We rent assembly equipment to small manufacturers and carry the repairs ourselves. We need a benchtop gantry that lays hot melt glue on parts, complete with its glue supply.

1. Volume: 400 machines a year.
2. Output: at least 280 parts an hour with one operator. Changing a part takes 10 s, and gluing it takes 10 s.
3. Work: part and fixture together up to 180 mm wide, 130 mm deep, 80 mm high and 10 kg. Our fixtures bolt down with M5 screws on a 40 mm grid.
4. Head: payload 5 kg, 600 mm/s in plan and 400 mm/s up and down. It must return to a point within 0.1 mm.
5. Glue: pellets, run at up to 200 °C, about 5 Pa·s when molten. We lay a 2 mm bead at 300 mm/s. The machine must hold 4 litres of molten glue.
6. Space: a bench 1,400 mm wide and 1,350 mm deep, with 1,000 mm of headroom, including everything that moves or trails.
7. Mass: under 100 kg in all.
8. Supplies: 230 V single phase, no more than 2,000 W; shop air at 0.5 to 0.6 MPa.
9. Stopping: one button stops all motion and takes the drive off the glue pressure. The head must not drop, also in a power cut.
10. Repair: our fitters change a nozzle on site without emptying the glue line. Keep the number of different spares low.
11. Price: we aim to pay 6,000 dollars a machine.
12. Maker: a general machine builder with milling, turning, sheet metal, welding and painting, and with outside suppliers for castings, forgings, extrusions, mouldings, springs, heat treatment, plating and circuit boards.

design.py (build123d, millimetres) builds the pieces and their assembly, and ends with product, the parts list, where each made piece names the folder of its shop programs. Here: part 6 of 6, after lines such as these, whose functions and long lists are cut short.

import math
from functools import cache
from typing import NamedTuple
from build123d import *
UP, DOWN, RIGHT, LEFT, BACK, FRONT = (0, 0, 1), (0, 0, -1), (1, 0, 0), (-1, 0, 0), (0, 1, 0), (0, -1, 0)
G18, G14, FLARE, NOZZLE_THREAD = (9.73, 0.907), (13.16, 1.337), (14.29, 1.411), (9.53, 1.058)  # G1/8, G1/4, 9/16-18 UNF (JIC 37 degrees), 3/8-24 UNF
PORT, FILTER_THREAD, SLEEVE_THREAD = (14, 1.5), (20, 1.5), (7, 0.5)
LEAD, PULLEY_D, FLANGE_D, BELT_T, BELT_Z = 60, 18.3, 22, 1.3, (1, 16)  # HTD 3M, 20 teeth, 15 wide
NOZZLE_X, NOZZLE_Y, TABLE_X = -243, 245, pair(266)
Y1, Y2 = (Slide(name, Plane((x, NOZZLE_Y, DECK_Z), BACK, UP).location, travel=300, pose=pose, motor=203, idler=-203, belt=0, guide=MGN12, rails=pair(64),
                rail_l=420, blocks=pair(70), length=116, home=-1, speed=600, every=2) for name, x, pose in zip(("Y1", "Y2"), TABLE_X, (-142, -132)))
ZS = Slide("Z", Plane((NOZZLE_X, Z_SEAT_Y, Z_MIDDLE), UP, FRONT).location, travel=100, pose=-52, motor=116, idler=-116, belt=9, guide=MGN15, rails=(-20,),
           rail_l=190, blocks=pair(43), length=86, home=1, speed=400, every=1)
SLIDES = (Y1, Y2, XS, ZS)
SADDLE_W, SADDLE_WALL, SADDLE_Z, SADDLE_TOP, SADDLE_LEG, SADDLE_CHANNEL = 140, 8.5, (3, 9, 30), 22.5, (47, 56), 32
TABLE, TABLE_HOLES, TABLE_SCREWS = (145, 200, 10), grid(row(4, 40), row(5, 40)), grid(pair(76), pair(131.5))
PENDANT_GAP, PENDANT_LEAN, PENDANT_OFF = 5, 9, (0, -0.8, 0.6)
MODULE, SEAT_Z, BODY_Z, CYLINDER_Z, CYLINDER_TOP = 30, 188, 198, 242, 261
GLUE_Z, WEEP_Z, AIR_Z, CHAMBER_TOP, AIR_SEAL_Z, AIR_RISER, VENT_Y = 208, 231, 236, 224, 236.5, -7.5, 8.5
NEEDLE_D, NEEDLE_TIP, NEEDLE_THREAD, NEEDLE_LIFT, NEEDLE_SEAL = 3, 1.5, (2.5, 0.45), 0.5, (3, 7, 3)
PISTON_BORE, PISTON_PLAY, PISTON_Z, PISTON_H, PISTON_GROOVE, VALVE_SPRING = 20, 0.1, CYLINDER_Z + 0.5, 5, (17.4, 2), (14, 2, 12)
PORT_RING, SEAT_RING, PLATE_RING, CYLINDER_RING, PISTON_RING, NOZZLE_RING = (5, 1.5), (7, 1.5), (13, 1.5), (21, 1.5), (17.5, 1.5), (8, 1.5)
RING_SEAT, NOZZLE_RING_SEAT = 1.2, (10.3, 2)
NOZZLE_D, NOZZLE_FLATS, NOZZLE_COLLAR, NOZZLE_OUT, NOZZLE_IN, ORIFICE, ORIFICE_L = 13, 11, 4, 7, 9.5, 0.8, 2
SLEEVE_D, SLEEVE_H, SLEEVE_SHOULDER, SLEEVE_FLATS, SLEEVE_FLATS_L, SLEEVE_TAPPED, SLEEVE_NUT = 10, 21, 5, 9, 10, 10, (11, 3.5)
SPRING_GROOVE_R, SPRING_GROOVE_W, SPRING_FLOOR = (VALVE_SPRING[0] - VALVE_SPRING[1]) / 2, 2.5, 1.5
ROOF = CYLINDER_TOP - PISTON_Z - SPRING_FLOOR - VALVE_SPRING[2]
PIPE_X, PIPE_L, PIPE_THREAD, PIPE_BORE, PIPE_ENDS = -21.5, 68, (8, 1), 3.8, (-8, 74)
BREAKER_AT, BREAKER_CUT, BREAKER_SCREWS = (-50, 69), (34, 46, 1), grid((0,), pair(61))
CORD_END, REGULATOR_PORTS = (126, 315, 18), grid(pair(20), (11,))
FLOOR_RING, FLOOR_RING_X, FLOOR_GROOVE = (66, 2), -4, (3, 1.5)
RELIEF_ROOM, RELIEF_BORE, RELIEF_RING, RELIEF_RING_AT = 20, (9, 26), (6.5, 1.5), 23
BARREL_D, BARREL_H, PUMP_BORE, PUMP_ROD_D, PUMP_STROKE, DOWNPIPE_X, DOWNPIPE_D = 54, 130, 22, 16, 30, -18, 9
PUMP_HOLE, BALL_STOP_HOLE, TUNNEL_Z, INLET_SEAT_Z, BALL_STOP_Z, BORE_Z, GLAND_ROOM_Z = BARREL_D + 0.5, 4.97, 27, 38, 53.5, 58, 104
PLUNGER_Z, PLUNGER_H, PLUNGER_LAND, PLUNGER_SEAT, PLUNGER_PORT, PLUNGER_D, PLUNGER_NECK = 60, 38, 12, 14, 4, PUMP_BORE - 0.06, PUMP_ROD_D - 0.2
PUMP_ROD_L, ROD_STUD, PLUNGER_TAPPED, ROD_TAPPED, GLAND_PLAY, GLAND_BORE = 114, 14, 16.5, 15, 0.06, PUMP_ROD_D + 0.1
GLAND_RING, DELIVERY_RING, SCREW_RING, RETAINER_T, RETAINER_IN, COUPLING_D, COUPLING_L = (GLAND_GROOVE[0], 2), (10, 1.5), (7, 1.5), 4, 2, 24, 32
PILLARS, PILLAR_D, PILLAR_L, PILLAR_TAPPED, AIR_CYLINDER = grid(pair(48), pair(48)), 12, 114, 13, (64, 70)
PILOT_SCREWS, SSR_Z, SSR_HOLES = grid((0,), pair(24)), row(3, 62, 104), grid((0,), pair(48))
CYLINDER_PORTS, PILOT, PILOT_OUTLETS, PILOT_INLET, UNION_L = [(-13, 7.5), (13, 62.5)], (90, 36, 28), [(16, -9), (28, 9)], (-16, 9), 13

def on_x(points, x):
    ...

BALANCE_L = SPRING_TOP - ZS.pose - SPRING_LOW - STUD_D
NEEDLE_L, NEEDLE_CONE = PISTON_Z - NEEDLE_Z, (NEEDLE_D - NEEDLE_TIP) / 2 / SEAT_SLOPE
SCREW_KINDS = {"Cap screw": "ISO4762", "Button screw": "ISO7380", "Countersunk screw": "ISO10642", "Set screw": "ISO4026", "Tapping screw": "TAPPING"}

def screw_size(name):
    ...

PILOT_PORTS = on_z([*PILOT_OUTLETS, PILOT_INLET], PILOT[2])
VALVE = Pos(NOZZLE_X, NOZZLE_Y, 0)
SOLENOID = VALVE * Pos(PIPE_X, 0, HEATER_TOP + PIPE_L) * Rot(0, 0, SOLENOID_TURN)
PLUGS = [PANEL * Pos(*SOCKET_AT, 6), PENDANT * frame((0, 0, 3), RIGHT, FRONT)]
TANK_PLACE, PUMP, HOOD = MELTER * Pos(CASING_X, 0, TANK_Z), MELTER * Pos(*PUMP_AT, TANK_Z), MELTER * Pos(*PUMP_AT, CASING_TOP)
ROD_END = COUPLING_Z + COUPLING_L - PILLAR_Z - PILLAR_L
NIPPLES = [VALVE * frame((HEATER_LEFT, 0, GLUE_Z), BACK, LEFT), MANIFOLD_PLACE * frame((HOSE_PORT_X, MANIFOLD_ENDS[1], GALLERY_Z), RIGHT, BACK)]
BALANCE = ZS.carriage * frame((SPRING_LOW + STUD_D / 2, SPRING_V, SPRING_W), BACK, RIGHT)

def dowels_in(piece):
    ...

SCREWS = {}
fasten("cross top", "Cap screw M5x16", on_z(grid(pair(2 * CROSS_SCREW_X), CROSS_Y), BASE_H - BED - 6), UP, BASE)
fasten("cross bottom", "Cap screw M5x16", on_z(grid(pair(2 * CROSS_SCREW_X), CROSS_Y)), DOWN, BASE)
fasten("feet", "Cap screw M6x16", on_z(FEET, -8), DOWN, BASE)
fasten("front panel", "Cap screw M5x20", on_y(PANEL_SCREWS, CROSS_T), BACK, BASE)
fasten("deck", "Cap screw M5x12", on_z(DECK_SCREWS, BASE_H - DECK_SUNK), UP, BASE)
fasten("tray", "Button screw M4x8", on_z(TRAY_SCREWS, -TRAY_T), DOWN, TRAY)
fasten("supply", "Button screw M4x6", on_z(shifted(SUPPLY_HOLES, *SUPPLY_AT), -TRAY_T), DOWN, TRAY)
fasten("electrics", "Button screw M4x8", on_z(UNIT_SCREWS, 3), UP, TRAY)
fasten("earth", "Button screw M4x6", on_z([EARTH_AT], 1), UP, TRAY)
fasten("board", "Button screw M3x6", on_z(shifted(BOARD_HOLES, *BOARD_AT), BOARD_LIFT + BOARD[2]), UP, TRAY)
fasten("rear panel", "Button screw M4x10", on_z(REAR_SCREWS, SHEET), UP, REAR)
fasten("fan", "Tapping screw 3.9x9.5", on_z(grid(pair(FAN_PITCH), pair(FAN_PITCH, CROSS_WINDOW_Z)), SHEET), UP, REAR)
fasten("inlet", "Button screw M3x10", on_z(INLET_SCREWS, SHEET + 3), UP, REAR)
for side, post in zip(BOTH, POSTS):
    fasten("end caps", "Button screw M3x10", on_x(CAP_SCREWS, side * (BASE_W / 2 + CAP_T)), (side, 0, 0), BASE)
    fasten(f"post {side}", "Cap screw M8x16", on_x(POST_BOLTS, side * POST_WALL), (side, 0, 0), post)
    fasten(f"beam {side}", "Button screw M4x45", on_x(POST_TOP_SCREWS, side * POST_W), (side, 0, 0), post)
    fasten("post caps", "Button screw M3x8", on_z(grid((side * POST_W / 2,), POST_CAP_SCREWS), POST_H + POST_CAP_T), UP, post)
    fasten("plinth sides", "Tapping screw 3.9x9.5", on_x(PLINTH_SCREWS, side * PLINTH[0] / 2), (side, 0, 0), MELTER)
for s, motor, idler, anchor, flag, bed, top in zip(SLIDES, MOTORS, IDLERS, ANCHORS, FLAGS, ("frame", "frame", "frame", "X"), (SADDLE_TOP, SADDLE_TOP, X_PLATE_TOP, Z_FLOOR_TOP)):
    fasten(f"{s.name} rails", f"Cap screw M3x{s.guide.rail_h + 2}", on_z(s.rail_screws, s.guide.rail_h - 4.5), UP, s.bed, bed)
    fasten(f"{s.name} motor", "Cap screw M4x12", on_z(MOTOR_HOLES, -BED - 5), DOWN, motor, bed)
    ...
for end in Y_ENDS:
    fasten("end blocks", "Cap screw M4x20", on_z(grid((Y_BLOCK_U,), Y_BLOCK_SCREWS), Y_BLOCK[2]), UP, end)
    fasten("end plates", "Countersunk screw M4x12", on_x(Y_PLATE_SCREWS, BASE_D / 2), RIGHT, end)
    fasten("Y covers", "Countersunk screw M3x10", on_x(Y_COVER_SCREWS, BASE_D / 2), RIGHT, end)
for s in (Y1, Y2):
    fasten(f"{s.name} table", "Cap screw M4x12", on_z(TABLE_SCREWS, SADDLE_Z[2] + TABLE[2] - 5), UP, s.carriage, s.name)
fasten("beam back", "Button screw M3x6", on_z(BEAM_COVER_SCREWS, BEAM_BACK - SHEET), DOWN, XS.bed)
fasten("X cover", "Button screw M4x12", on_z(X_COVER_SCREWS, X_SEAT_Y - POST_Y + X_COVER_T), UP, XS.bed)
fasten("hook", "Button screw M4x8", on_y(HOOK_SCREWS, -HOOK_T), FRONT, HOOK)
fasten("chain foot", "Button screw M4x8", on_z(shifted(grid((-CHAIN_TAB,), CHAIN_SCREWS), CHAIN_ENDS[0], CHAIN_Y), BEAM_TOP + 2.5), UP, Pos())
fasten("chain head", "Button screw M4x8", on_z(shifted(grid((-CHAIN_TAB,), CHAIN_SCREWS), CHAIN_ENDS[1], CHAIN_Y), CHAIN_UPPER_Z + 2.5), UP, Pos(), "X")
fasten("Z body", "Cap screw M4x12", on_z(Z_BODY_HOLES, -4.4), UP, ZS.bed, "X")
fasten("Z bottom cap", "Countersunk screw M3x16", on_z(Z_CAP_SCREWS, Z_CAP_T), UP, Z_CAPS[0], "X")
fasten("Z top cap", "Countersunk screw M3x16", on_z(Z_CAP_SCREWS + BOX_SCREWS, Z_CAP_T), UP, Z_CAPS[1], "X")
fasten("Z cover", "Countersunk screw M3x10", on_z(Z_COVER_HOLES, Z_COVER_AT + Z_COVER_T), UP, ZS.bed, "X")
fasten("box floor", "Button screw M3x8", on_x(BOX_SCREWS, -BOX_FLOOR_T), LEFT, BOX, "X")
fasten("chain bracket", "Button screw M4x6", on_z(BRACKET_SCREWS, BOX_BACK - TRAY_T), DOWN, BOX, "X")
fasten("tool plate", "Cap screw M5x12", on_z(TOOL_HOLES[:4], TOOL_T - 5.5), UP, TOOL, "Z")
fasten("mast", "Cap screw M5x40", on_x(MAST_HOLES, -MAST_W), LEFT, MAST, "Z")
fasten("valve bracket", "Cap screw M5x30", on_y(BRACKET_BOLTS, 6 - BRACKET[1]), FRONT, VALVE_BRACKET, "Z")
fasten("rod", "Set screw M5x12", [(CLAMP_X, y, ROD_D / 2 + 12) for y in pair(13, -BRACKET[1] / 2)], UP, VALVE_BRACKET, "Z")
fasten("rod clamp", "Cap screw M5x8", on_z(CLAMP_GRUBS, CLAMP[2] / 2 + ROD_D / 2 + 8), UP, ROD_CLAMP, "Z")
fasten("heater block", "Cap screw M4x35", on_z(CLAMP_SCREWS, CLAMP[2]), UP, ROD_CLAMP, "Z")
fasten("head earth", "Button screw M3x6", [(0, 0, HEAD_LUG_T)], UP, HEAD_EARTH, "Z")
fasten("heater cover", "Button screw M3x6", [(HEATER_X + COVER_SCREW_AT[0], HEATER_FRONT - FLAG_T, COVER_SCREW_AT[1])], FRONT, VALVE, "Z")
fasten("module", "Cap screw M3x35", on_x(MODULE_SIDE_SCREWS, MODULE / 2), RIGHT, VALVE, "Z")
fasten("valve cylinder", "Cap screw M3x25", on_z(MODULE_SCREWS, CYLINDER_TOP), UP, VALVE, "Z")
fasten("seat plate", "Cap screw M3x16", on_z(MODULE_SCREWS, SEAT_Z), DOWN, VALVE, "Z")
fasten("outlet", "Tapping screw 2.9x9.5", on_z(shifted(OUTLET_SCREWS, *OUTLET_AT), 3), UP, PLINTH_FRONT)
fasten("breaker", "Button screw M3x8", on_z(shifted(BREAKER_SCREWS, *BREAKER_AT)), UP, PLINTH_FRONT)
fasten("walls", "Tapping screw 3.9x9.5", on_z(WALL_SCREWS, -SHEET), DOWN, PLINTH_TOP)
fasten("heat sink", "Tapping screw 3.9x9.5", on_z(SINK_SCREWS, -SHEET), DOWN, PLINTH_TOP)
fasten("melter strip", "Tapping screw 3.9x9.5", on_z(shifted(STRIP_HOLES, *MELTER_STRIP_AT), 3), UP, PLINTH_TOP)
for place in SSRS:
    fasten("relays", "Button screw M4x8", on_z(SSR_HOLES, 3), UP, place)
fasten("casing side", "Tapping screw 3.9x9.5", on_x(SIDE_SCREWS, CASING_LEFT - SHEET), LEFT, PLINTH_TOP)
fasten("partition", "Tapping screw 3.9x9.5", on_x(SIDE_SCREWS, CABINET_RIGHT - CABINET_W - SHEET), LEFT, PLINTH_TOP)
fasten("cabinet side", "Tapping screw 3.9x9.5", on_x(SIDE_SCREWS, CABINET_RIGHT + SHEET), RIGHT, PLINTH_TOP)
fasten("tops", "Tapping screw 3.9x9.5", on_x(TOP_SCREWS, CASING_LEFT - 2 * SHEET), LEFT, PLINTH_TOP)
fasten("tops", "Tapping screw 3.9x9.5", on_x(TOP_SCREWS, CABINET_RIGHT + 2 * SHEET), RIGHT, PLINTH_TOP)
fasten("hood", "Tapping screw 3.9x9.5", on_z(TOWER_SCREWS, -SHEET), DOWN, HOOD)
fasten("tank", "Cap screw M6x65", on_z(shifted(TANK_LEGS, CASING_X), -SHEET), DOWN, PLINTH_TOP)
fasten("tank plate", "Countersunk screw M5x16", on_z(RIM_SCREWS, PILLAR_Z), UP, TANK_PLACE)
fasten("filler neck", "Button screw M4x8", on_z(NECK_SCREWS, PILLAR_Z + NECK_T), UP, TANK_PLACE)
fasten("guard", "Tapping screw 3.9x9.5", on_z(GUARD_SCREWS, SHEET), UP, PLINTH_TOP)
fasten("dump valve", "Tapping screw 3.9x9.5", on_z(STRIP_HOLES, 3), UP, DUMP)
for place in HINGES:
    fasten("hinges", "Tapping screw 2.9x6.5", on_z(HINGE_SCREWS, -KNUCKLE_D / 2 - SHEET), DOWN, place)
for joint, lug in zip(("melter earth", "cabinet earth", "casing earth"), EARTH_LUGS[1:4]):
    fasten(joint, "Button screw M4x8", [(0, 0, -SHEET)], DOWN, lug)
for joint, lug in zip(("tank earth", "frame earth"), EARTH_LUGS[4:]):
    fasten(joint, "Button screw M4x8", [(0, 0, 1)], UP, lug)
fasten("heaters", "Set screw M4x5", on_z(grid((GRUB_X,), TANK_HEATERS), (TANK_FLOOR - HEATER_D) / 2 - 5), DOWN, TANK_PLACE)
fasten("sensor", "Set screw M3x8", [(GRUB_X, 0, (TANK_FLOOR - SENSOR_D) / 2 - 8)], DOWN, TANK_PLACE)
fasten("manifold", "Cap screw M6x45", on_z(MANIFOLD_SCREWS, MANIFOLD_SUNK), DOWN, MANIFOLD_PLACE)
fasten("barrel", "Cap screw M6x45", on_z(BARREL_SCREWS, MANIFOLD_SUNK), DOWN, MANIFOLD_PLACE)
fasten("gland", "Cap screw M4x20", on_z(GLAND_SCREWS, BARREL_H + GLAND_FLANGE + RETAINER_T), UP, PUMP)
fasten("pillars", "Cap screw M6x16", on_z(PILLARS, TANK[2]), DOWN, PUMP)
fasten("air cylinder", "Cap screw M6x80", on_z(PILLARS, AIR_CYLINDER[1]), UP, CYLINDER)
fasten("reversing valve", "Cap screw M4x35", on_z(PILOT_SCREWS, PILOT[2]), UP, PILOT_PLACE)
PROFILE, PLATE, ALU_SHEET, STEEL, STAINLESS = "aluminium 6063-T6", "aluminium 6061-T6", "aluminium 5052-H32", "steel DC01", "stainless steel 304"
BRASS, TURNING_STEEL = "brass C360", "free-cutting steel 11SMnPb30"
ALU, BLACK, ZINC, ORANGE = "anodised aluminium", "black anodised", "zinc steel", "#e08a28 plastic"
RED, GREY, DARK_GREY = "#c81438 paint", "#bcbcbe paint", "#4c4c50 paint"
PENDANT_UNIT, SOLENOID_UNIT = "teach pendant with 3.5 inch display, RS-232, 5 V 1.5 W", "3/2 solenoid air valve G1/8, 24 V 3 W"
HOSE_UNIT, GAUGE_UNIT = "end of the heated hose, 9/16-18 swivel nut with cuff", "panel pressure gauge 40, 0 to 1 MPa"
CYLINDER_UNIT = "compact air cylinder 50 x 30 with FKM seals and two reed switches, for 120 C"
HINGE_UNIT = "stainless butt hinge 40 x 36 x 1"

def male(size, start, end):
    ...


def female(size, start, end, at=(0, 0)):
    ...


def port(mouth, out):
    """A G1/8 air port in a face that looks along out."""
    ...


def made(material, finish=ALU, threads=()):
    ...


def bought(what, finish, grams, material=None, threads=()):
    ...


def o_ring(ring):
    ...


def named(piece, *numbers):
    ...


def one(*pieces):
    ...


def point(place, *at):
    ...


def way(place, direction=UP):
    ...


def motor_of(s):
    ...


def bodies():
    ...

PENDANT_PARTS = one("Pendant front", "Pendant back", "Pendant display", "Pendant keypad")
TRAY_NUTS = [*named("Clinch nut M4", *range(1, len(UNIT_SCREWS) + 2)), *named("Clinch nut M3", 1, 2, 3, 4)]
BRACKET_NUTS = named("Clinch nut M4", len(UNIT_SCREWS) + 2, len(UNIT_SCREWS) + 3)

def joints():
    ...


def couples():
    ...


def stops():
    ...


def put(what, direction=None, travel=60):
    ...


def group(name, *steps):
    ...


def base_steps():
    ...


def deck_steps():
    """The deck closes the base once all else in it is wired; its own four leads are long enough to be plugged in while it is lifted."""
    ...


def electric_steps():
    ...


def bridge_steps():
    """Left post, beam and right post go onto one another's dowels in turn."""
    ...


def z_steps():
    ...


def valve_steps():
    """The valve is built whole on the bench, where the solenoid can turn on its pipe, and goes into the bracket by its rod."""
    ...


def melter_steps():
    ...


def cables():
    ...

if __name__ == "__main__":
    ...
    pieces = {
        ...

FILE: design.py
        "Rod clamp": made(PLATE, BLACK),
        "Insulator": made("PPS-GF40", "#8a4a30 plastic"),
        "Heater block": made(PLATE),
        "Heater cover": made(STAINLESS, "stainless steel"),
        "Valve heater": bought("cartridge heater 9.5 x 25, 230 V 150 W", "stainless steel", 12),
        "Valve sensor": bought("Pt100 sensor 4 x 25", "stainless steel", 3),
        "Valve thermostat": bought("cartridge thermal cut-out 6 x 20, 235 C, 250 V 2 A", "white plastic", 3),
        "Head earth lug": bought("toothed earth ring terminal M3, nickel-plated for 340 C", "nickel", 0.5, "brass C260"),
        "Conduit gland": bought("conduit gland G1/8", "chrome", 12, threads=[male(G18, 0, -5.5)]),
        "Valve body": made(PLATE),
        "Valve cylinder": made(PLATE, BLACK, [female(SLEEVE_THREAD, CYLINDER_TOP - CYLINDER_Z, CYLINDER_TOP - CYLINDER_Z - ROOF)]),
        "Seat plate": made(BRASS, "brass", [female(NOZZLE_THREAD, NOZZLE_RING_SEAT[1], BODY_Z - SEAT_Z)]),
        "Valve seat": made("stainless steel 420", "stainless steel"),
        "Nozzle": made(BRASS, "brass", [male(NOZZLE_THREAD, 0, NOZZLE_IN)]),
        "Needle": made("stainless steel 420", "stainless steel", [male(NEEDLE_THREAD, NEEDLE_L, NEEDLE_L + PISTON_H)]),
        "Valve piston": made(BRASS, "brass", [female(NEEDLE_THREAD, 0, PISTON_H)]),
        "Piston ring": o_ring(PISTON_RING),
        "Cylinder ring": o_ring(CYLINDER_RING),
        "Nozzle ring": o_ring(NOZZLE_RING),
        "Needle seal": bought("FKM U-cup 3 x 7 x 3", "black rubber", 0.2, "rubber FKM"),
        "Port ring": o_ring(PORT_RING),
        "Seat ring": o_ring(SEAT_RING),
        "Plate ring": o_ring(PLATE_RING),
        "Valve spring": made("stainless spring steel 301", "stainless steel"),
        "Adjuster sleeve": made("stainless steel 303", "stainless steel", [male(SLEEVE_THREAD, SLEEVE_SHOULDER, -ROOF), female(4, SLEEVE_H, SLEEVE_H - SLEEVE_TAPPED)]),
        "Lift screw": bought("knurled thumb screw M4 x 45", "blackened steel", 13, threads=[male(4, 0, 45)]),
        "Sleeve nut": bought("thin lock nut M7x0.5", "blackened steel", 2, threads=[female(SLEEVE_THREAD, 0, SLEEVE_NUT[1])]),
        "Lift nut": bought("knurled lock nut M4, 13 x 4", "stainless steel", 4, threads=[female(4, 0, 4)]),
        "Nut M4": {"bought": "ISO4032 M4"},
        "Air pipe": made("stainless steel 303", "stainless steel", [male(PIPE_THREAD, 0, PIPE_ENDS[0]), male(G18, PIPE_L, PIPE_ENDS[1])]),
        "Solenoid valve": bought(SOLENOID_UNIT, "#d8d6ce paint", 90, threads=[female(G18, 0, 7), female(G18, 35, 28, (8, 0)), female(G18, 35, 28, (-9, 0))]),
        "Solenoid coil": bought(SOLENOID_UNIT, "black plastic", 85),
        "Solenoid end": bought(SOLENOID_UNIT, "black plastic", 5),
        "Coil nut": bought(SOLENOID_UNIT, "#28a0dc plastic", 3),
        "Coil plug": bought(SOLENOID_UNIT, "#e0e0e4 plastic", 15),
        "Override button": bought(SOLENOID_UNIT, "#28a0dc plastic", 1),
        "Air fitting": bought("push-in fitting G1/8 for 6 mm tube", "brass", 10, threads=[male(G18, 0, -6)]),
        "Silencer": bought("sintered silencer G1/8", "bronze", 8, threads=[male(G18, 0, -6)]),
        "Hose nipple": bought("filter nipple M14x1.5 to 9/16-18 flare, with screen and seal", ZINC, 28, threads=[male(PORT, 0, -8.5), male(FLARE, 8, 20)]),
        "Hose elbow": bought("swivel elbow 9/16-18 flare", ZINC, 60, threads=[male(FLARE, 13, 23), dict(female(FLARE, 0, 0), **{"from": [35, 0, 0], "to": [25, 0, 0]})]),
        "Hose nut": bought(HOSE_UNIT, ZINC, 26, threads=[female(FLARE, -9, 0)]),
        "Hose cuff": bought(HOSE_UNIT, "#2c2c30 plastic", 160),
        "Plinth": made(STEEL, DARK_GREY),
        "Plinth tray": made(STEEL, DARK_GREY),
        "Plinth bush": bought("snap-in cable bush 32 for sheet, heat-stabilised", "black plastic", 2, "PA6"),
        "Hose outlet": bought("round flange socket, 9 poles, 250 V 10 A", "black plastic", 35),
        "Breaker": bought("two-pole switch and circuit breaker with 30 mA residual-current trip, 230 V 10 A", "black plastic", 110, threads=[female(3, 0, -8, at) for at in BREAKER_SCREWS]),
        "Gauge": bought(GAUGE_UNIT, "black plastic", 60, threads=[male((40, 1.5), 0, -12)]),
        "Gauge dial": bought(GAUGE_UNIT, "white plastic", 3),
        "Gauge nut": bought("panel nut M40x1.5", "black plastic", 4, threads=[female((40, 1.5), 0, -5)]),
        "Regulator": bought("air regulator G1/4, 0.05 to 0.85 MPa", "#48484c plastic", 190, threads=[male((30, 1.5), 0, 11), *[female(G14, -48, -38, at) for at in REGULATOR_PORTS]]),
        "Regulator fitting": bought("push-in fitting G1/4 for 8 mm tube", "brass", 16, threads=[male(G14, 0, -8)]),
        "Regulator nut": bought("panel nut M30x1.5", "#48484c plastic", 4, threads=[female((30, 1.5), 0, 7)]),
        "Cable gland": {"bought": "GLAND M16", "finish": "black plastic"},
        "Gland nut": bought("lock nut M16x1.5", "black plastic", 1, threads=[female((16, 1.5), 0, -5)]),
        "Mains plug": bought("mains plug CEE 7/7, 250 V 16 A, on a three-core cord", "black plastic", 60),
        "Air union": bought("bulkhead push-in fitting M14x1 for 8 mm tube", "chrome", 22, threads=[male((14, 1), 0, -20)]),  # the outlet takes its 6 mm tube in a reducer, and the tubes branch in push-in tees
        "Air union nut": bought("panel nut M14x1", "chrome", 3, threads=[female((14, 1), 0, -4)]),
        "Dump valve": bought("3/2 solenoid air valve with push-in ports, exhausting when off, 24 V 3 W", "light grey paint", 180),
        "Manifold guard": made(STEEL, DARK_GREY),
        "Tank": made("aluminium A356", "dark grey paint"),  # a dark PTFE lining
        "Tank leg": made(STAINLESS, "stainless steel"),
        "Tank jacket": bought("glass fibre insulation blanket 15 mm, laced", "#d8d0b0 paint", 240, "felt"),  # glass fibre felt, wrapped round and laced
        "Tank heater": bought("cartridge heater 9.5 x 100, 230 V 500 W", "stainless steel", 40),
        "Tank sensor": bought("Pt100 sensor 4 x 30", "stainless steel", 3),
        "Thermostat": bought("thermal cut-out 235 C, 250 V 10 A, stud M4", "white plastic", 9, threads=[male(4, 0, -5.5)]),
        "Tank plate": made(PLATE),
        "Tank blanket": bought("glass fibre insulation blanket 15 mm for 550 C, cut to shape", "#d8d0b0 paint", 70, "felt"),
        "Filler neck": made(STAINLESS, "stainless steel"),
        "Manifold": made(PLATE),
        "Floor ring": o_ring(FLOOR_RING),
        "Screw ring": o_ring(SCREW_RING),
        "Relief ring": o_ring(RELIEF_RING),
        "Delivery ring": o_ring(DELIVERY_RING),
        "Gallery plug": bought("screw plug DIN 910 G1/8 with captive FKM seal", ZINC, 12, threads=[male(G18, 0, -8)]),
        "Filter": bought("hot melt filter cartridge M20x1.5, 60 mesh, with FKM seal and drain cock", "#b8a888 paint", 130, threads=[male(FILTER_THREAD, 0, -10)]),
        "Relief valve": bought("cartridge relief valve M14x1.5, 6 MPa, with FKM seal", "brass", 50, threads=[male(PORT, 0, -8.5)]),
        "Pump barrel": made("alloy steel 42CrMo4", "blackened steel"),
        "Foot ball": {"bought": "BALL 12", "rattles": True},  # a check ball that lifts 2.5 off its seat
        "Ball stop": {"bought": "ISO2338 5x50"},
        "Plunger": made("phosphor bronze", "bronze", [female(10, PLUNGER_H, PLUNGER_H - PLUNGER_TAPPED)]),
        "Plunger ball": {"bought": "BALL 6", "rattles": True},  # a check ball that lifts 4.8 off its seat
        "Pump rod": made("stainless steel 303", "stainless steel", [male(10, 0, -ROD_STUD)]),
        "Rod coupling": bought("floating rod coupling M10, all steel", ZINC, 90, threads=[male(10, 0, -12), female(10, COUPLING_L, COUPLING_L - ROD_TAPPED)]),
        "Pump gland": made("phosphor bronze", "bronze"),
        "Gland ring": o_ring(GLAND_RING),
        "Rod seal": bought("FKM U-cup 16 x 22 x 5", "black rubber", 2, "rubber FKM"),
        "Seal retainer": made(BRASS, "brass"),
        "Pillar": made("stainless steel 303", "stainless steel"),
        "Air cylinder": bought(CYLINDER_UNIT, ALU, 480, threads=[*[female(4, AIR_CYLINDER[1], AIR_CYLINDER[1] - 9, at) for at in PILOT_SCREWS], *[port(at, RIGHT) for at in on_x(CYLINDER_PORTS, AIR_CYLINDER[0] / 2)]]),
        "Air piston": bought(CYLINDER_UNIT, "chrome", 150, threads=[male(10, ROD_END, ROD_END - 12)]),
        "Reversing valve": bought("5/2 double solenoid air valve G1/8 for 80 C, 230 V 4 W", "light grey paint", 260, threads=[port(at, UP) for at in PILOT_PORTS]),
        "Tube union": bought("compression fitting G1/8 for 4 mm tube", "brass", 11, threads=[male(G18, 0, -6)]),
        "Casing front": made(STEEL, RED),
        "Casing rear": made(STEEL, RED),
        "Casing side": made(STEEL, RED),
        "Casing top": made(STEEL, RED),
        "Cabinet front": made(STEEL, GREY),
        "Cabinet rear": made(STEEL, GREY),
        "Partition": made(STEEL, GREY),
        "Hatch plug": bought("snap-in hole plug 50 for sheet, heat-stabilised", "black plastic", 4, "PA6"),
        "Cabinet side": made(STEEL, GREY),
        "Cabinet top": made(STEEL, GREY),
        "Temperature controller": bought("PID temperature controller 48 x 48, 230 V 3 W", "#2a2c2e plastic", 130),
        "Controller clip": bought("panel clip for a 48 x 48 controller", "white plastic", 6),
        "Heat sink": bought("heat sink 50 x 22 x 200 for three relays", ALU, 345, PROFILE, [dict(female(4, 0, 0), **{"from": [5, 0, z + dz], "to": [-3, 0, z + dz]}) for z in SSR_Z for _, dz in SSR_HOLES]),
        "Solid-state relay": bought("solid-state relay 230 V 10 A with fuse", "black plastic", 95),
        "Pump hood": made(STEEL, RED),
        "Pump hood end": made(STEEL, RED),
        "Lid": made(STAINLESS, "stainless steel"),
        "Hinge base": bought(HINGE_UNIT, "stainless steel", 8, STAINLESS),
        "Hinge leaf": bought(HINGE_UNIT, "stainless steel", 7, STAINLESS),
        "Lid knob": bought("bakelite star knob 42 with stud M8", "black plastic", 30, threads=[male(8, 0, -12)]),
        "Nut M8": {"bought": "ISO4032 M8"},
    }
    pieces.update({screw: {"bought": f"{SCREW_KINDS[screw_size(screw)[0]]} {screw.split()[-1]}", "finish": "stainless steel"} for screw, _, _ in SCREWS.values()})
    for name, piece in pieces.items():
        if "bought" not in piece:
            piece["folder"] = name.lower().replace(" ", "_")

    THRUST = 2 * math.pi * 1000 / LEAD  # newtons at the belt for each N m
    TORQUES, Z_TORQUES = (0.8, 1.2), (1.25, 1.9)  # N m, running and holding
    above = [x - NOZZLE_X for x in TABLE_X]
    product = {
        "name": "Benchtop hot melt dispensing robot with two tables",
        "yearly": 400,
        "pieces": pieces,
        "bodies": bodies(),
        "joins": [*[[f"Post plug-{k + 1}", "Post left-1" if k < 4 else "Post right-1", "snap"] for k in range(8)],
                  *[[f"Bearing outer ring-{k + 1}", f"Idler-{k // 2 + 1}", "press"] for k in range(8)],
                  *[[f"Controller clip-{k}", f"Temperature controller-{k}", "clamp"] for k in (1, 2, 3)],
                  *[[f"Pump hood end-{k}", "Pump hood-1", "weld"] for k in (1, 2)],  # TIG corner seams, dressed
                  *[[f"Needle seal-{k}", "Valve body-1", "press"] for k in (1, 2)],
                  [*one("Power switch", "Front panel"), "snap"],
                  [*one("Pendant plug", "Pendant socket"), "press"], ["Pendant plug-2", "Pendant front-1", "press"],  # pushed on by hand and held by their thumb screws
                  *[[nut, sheet, "press"] for nuts, sheet in ((TRAY_NUTS, "Floor tray-1"), (BRACKET_NUTS, "Chain bracket-1")) for nut in nuts],
                  *[[bush, wall, "snap"] for bush, wall in (("Base bush-1", "Side member left-1"), ("Bridge bush-1", "Post left-1"), ("Bridge bush-2", "Beam-1"),
                                                            ("Plinth bush-1", "Plinth-1"), ("Plinth bush-2", "Plinth-1"), ("Hatch plug-1", "Partition-1"), ("Hatch plug-2", "Partition-1"))],
                  [*one("Ball stop", "Pump barrel"), "press"],
                  *[[dowel, f"{piece}-1", "press"] for piece in ("Deck", "Post left", "Post right", "X carriage") for dowel in dowels_in(piece)],
                  *[[dowel, member, "press"] for dowel, member in zip(dowels_in("Side members"), one("Side member left", "Side member right"))],
                  *[[f"Hinge leaf-{k}", "Lid-1", "weld"] for k in (1, 2)],  # spot welds
                  [*one("Tank blanket", "Tank plate"), "rests"]],
        "joints": joints(),
        "couples": couples(),
        "stops": stops(),
        "springs": [{"copy": "Balance spring-1", "from": ["Z", point(BALANCE)], "to": ["X", point(BALANCE, 0, 0, BALANCE_L)]},
                    {"copy": "Valve spring-1", "from": ["needle", point(VALVE, 0, 0, PISTON_Z + SPRING_FLOOR)], "to": ["Z", point(VALVE, 0, 0, CYLINDER_TOP - ROOF)]}],
        "slings": [["Drag chain-1", "frame", "X"]],
        # Z weighs 80 N with its payload, of which the balance spring takes 8 N at the top and 53 N at the bottom; without power its brake holds 209 N.
        "drives": [*[{"joint": s.name, "by": motor_of(s), "rated": round(running * THRUST), "peak": round(holding * THRUST), "speed": s.speed, "brake": s is ZS}
                     for s, (running, holding) in zip(SLIDES, (TORQUES, TORQUES, TORQUES, Z_TORQUES))],
                   {"joint": "needle", "by": one("Valve cylinder", "Valve piston"), "rated": 150, "peak": 180, "speed": 100},  # line air at 0.5 and 0.6 MPa; the spring takes 104 to 120 N of it
                   {"joint": "pump", "by": one("Air cylinder", "Air piston"), "rated": 700, "peak": 1050, "speed": 30}],  # regulated air at 0.4 and 0.6 MPa: glue at 3.9 and 5.9
        "tools": [{"on": "Nozzle-1", "at": point(VALVE, 0, 0, SEAT_Z - NOZZLE_OUT), "payload_kg": 5},
                  *[{"on": f"Table-{n}", "at": point(s.carriage, 0, 0, SADDLE_Z[2] + TABLE[2]), "payload_kg": 10} for n, s in ((1, Y1), (2, Y2))]],

        # Supply rails
        #   Robot 230 V 2 A: fused inlet, rocker switch, power supply; earth to the tray's lug, and on to the frame's.
        #   24 V 14.6 A: power supply to the terminal strip; from there the stop relay, and through a 1 A fuse each the fan (0.1 A) and the motion board (0.4 A).
        #   24 V switched, 12 A peak: the stop switch holds the relay in, which feeds the four drivers, and through a 1 A fuse solenoid, brake and dump valve.
        #   5 V 1 A and 3.3 V: made on the motion board, for drivers' inputs, pendant and processor.
        #   Melter 230 V 6.2 A: cord, breaker with 30 mA trip, terminal strip; earth to the plinth's stud, and on to the lugs of cabinet, casing and tank,
        #     and through the hose's lead to the lug in the heater block. The other panels are bonded by their screws, round which the coat is masked.
        #   Air 0.5 to 0.6 MPa: from the inlet straight to the head's solenoid, and through regulator and dump valve to reversing valve and pump.
        # Loads and inputs
        #   X, Z, Y1, Y2 motors (3 A): drivers 1 to 4 (4.2 A), four cores of 0.5 mm2; X and Z up the left post, Z through the chain.
        #   Z brake (0.17 A): the board's brake output, two cores through the chain. It shuts on a stop, a reset or a power cut.
        #   Home switches: the board's four home inputs, three cores each, by the same ways. There are no encoders.
        #   Start 1, reset, purge, start 2 and the stop's second contact: board inputs, two cores each. Pendant: RS-232, orange lead.
        #   Solenoid (0.13 A): the board's valve output, two cores through the chain and along the hose.
        #   Dump valve (0.13 A): the interlock lead, in series with the ready contact of controller 1. A stop, a cold tank, or either machine
        #     switched off exhausts the pump's air; the filter's drain cock lets off what the hose still holds.
        #   Tank heaters (1,000 W): controller 1, solid-state relay 1 and the thermal cut-out. Reversing valve: the supply of controller 1, by the reed switches.
        #   Hose (250 W) and valve heater (150 W, behind its own cut-out): controllers and relays 2 and 3; two lives, neutral, earth and both sensors
        #     go through the hose's lead and the conduit.
        # Hose, air tubes and ties stand among the cables; the hose's own lead and thermal fuse lie under its braid
        "cables": cables(),
        "order": [*base_steps(), *electric_steps(), *deck_steps(), *bridge_steps(), *z_steps(), *valve_steps(), *melter_steps(), put("Interlock plug-1", BACK), put("Pendant plug-1", FRONT),
                  group("pendant", put(PENDANT_PARTS), put("Pendant plug-2", way(PLUGS[1]))), put("@pendant", PENDANT_OFF)],
        "show": [{"move": {"Z": 80}, "seconds": 0.5}, {"move": {"X": above[0] - 50, "Y1": -Y1.pose - 40}, "seconds": 0.5}, {"move": {"Z": 12}, "seconds": 0.4},
                 {"move": {"needle": NEEDLE_LIFT}, "seconds": 0.1}, {"move": {"X": above[0] + 50, "pump": 10}, "seconds": 0.5}, {"move": {"Y1": 40 - Y1.pose, "pump": 18}, "seconds": 0.4},
                 {"move": {"X": above[0] - 50, "pump": 28}, "seconds": 0.5}, {"move": {"Y1": -Y1.pose - 40, "pump": 20}, "seconds": 0.4}, {"move": {"needle": 0, "Z": 50}, "seconds": 0.4},
                 {"move": {"X": above[1] - 70, "Y1": 0, "Y2": -Y2.pose - 40}, "seconds": 0.7}, {"move": {"Z": 12}, "seconds": 0.3}, {"move": {"needle": NEEDLE_LIFT}, "seconds": 0.1},
                 {"move": {"X": above[1] + 30, "Y2": 40 - Y2.pose, "pump": 0}, "seconds": 0.7}, {"move": {"needle": 0, "Z": 50}, "seconds": 0.4}, {"move": {"X": 0, "Y2": 0}, "seconds": 1}],
        "spec": {"grams": 85000, "volts": 230, "watts": 1750, "hot": {heater: 200 for heater in ("Valve heater-1", *named("Tank heater", 1, 2))},
                 "flows": [{"of": "hot melt glue", "bar": 40, "in": point(NIPPLES[0], 0, 0, 10), "out": point(VALVE, 0, 0, SEAT_Z - NOZZLE_OUT + 1),
                            "open": {"needle": NEEDLE_LIFT}, "shut": {"needle": 0}, "bore": 0.25},
                           {"of": "hot melt glue", "bar": 40, "in": point(PUMP, DOWNPIPE_X, 0, GLAND_ROOM_Z), "out": point(NIPPLES[1], 0, 0, 10), "bore": 1},
                           {"of": "air", "bar": 6, "in": point(SOLENOID, 0, 0, -5), "out": point(VALVE, AIR_RISER, 0, CYLINDER_Z - 2), "bore": 2}],
                 "loads": [{"in": "Pump barrel-1", "bar": 60}, *[{"on": table, "newtons": 100, "way": DOWN} for table in named("Table", 1, 2)]]},
    }
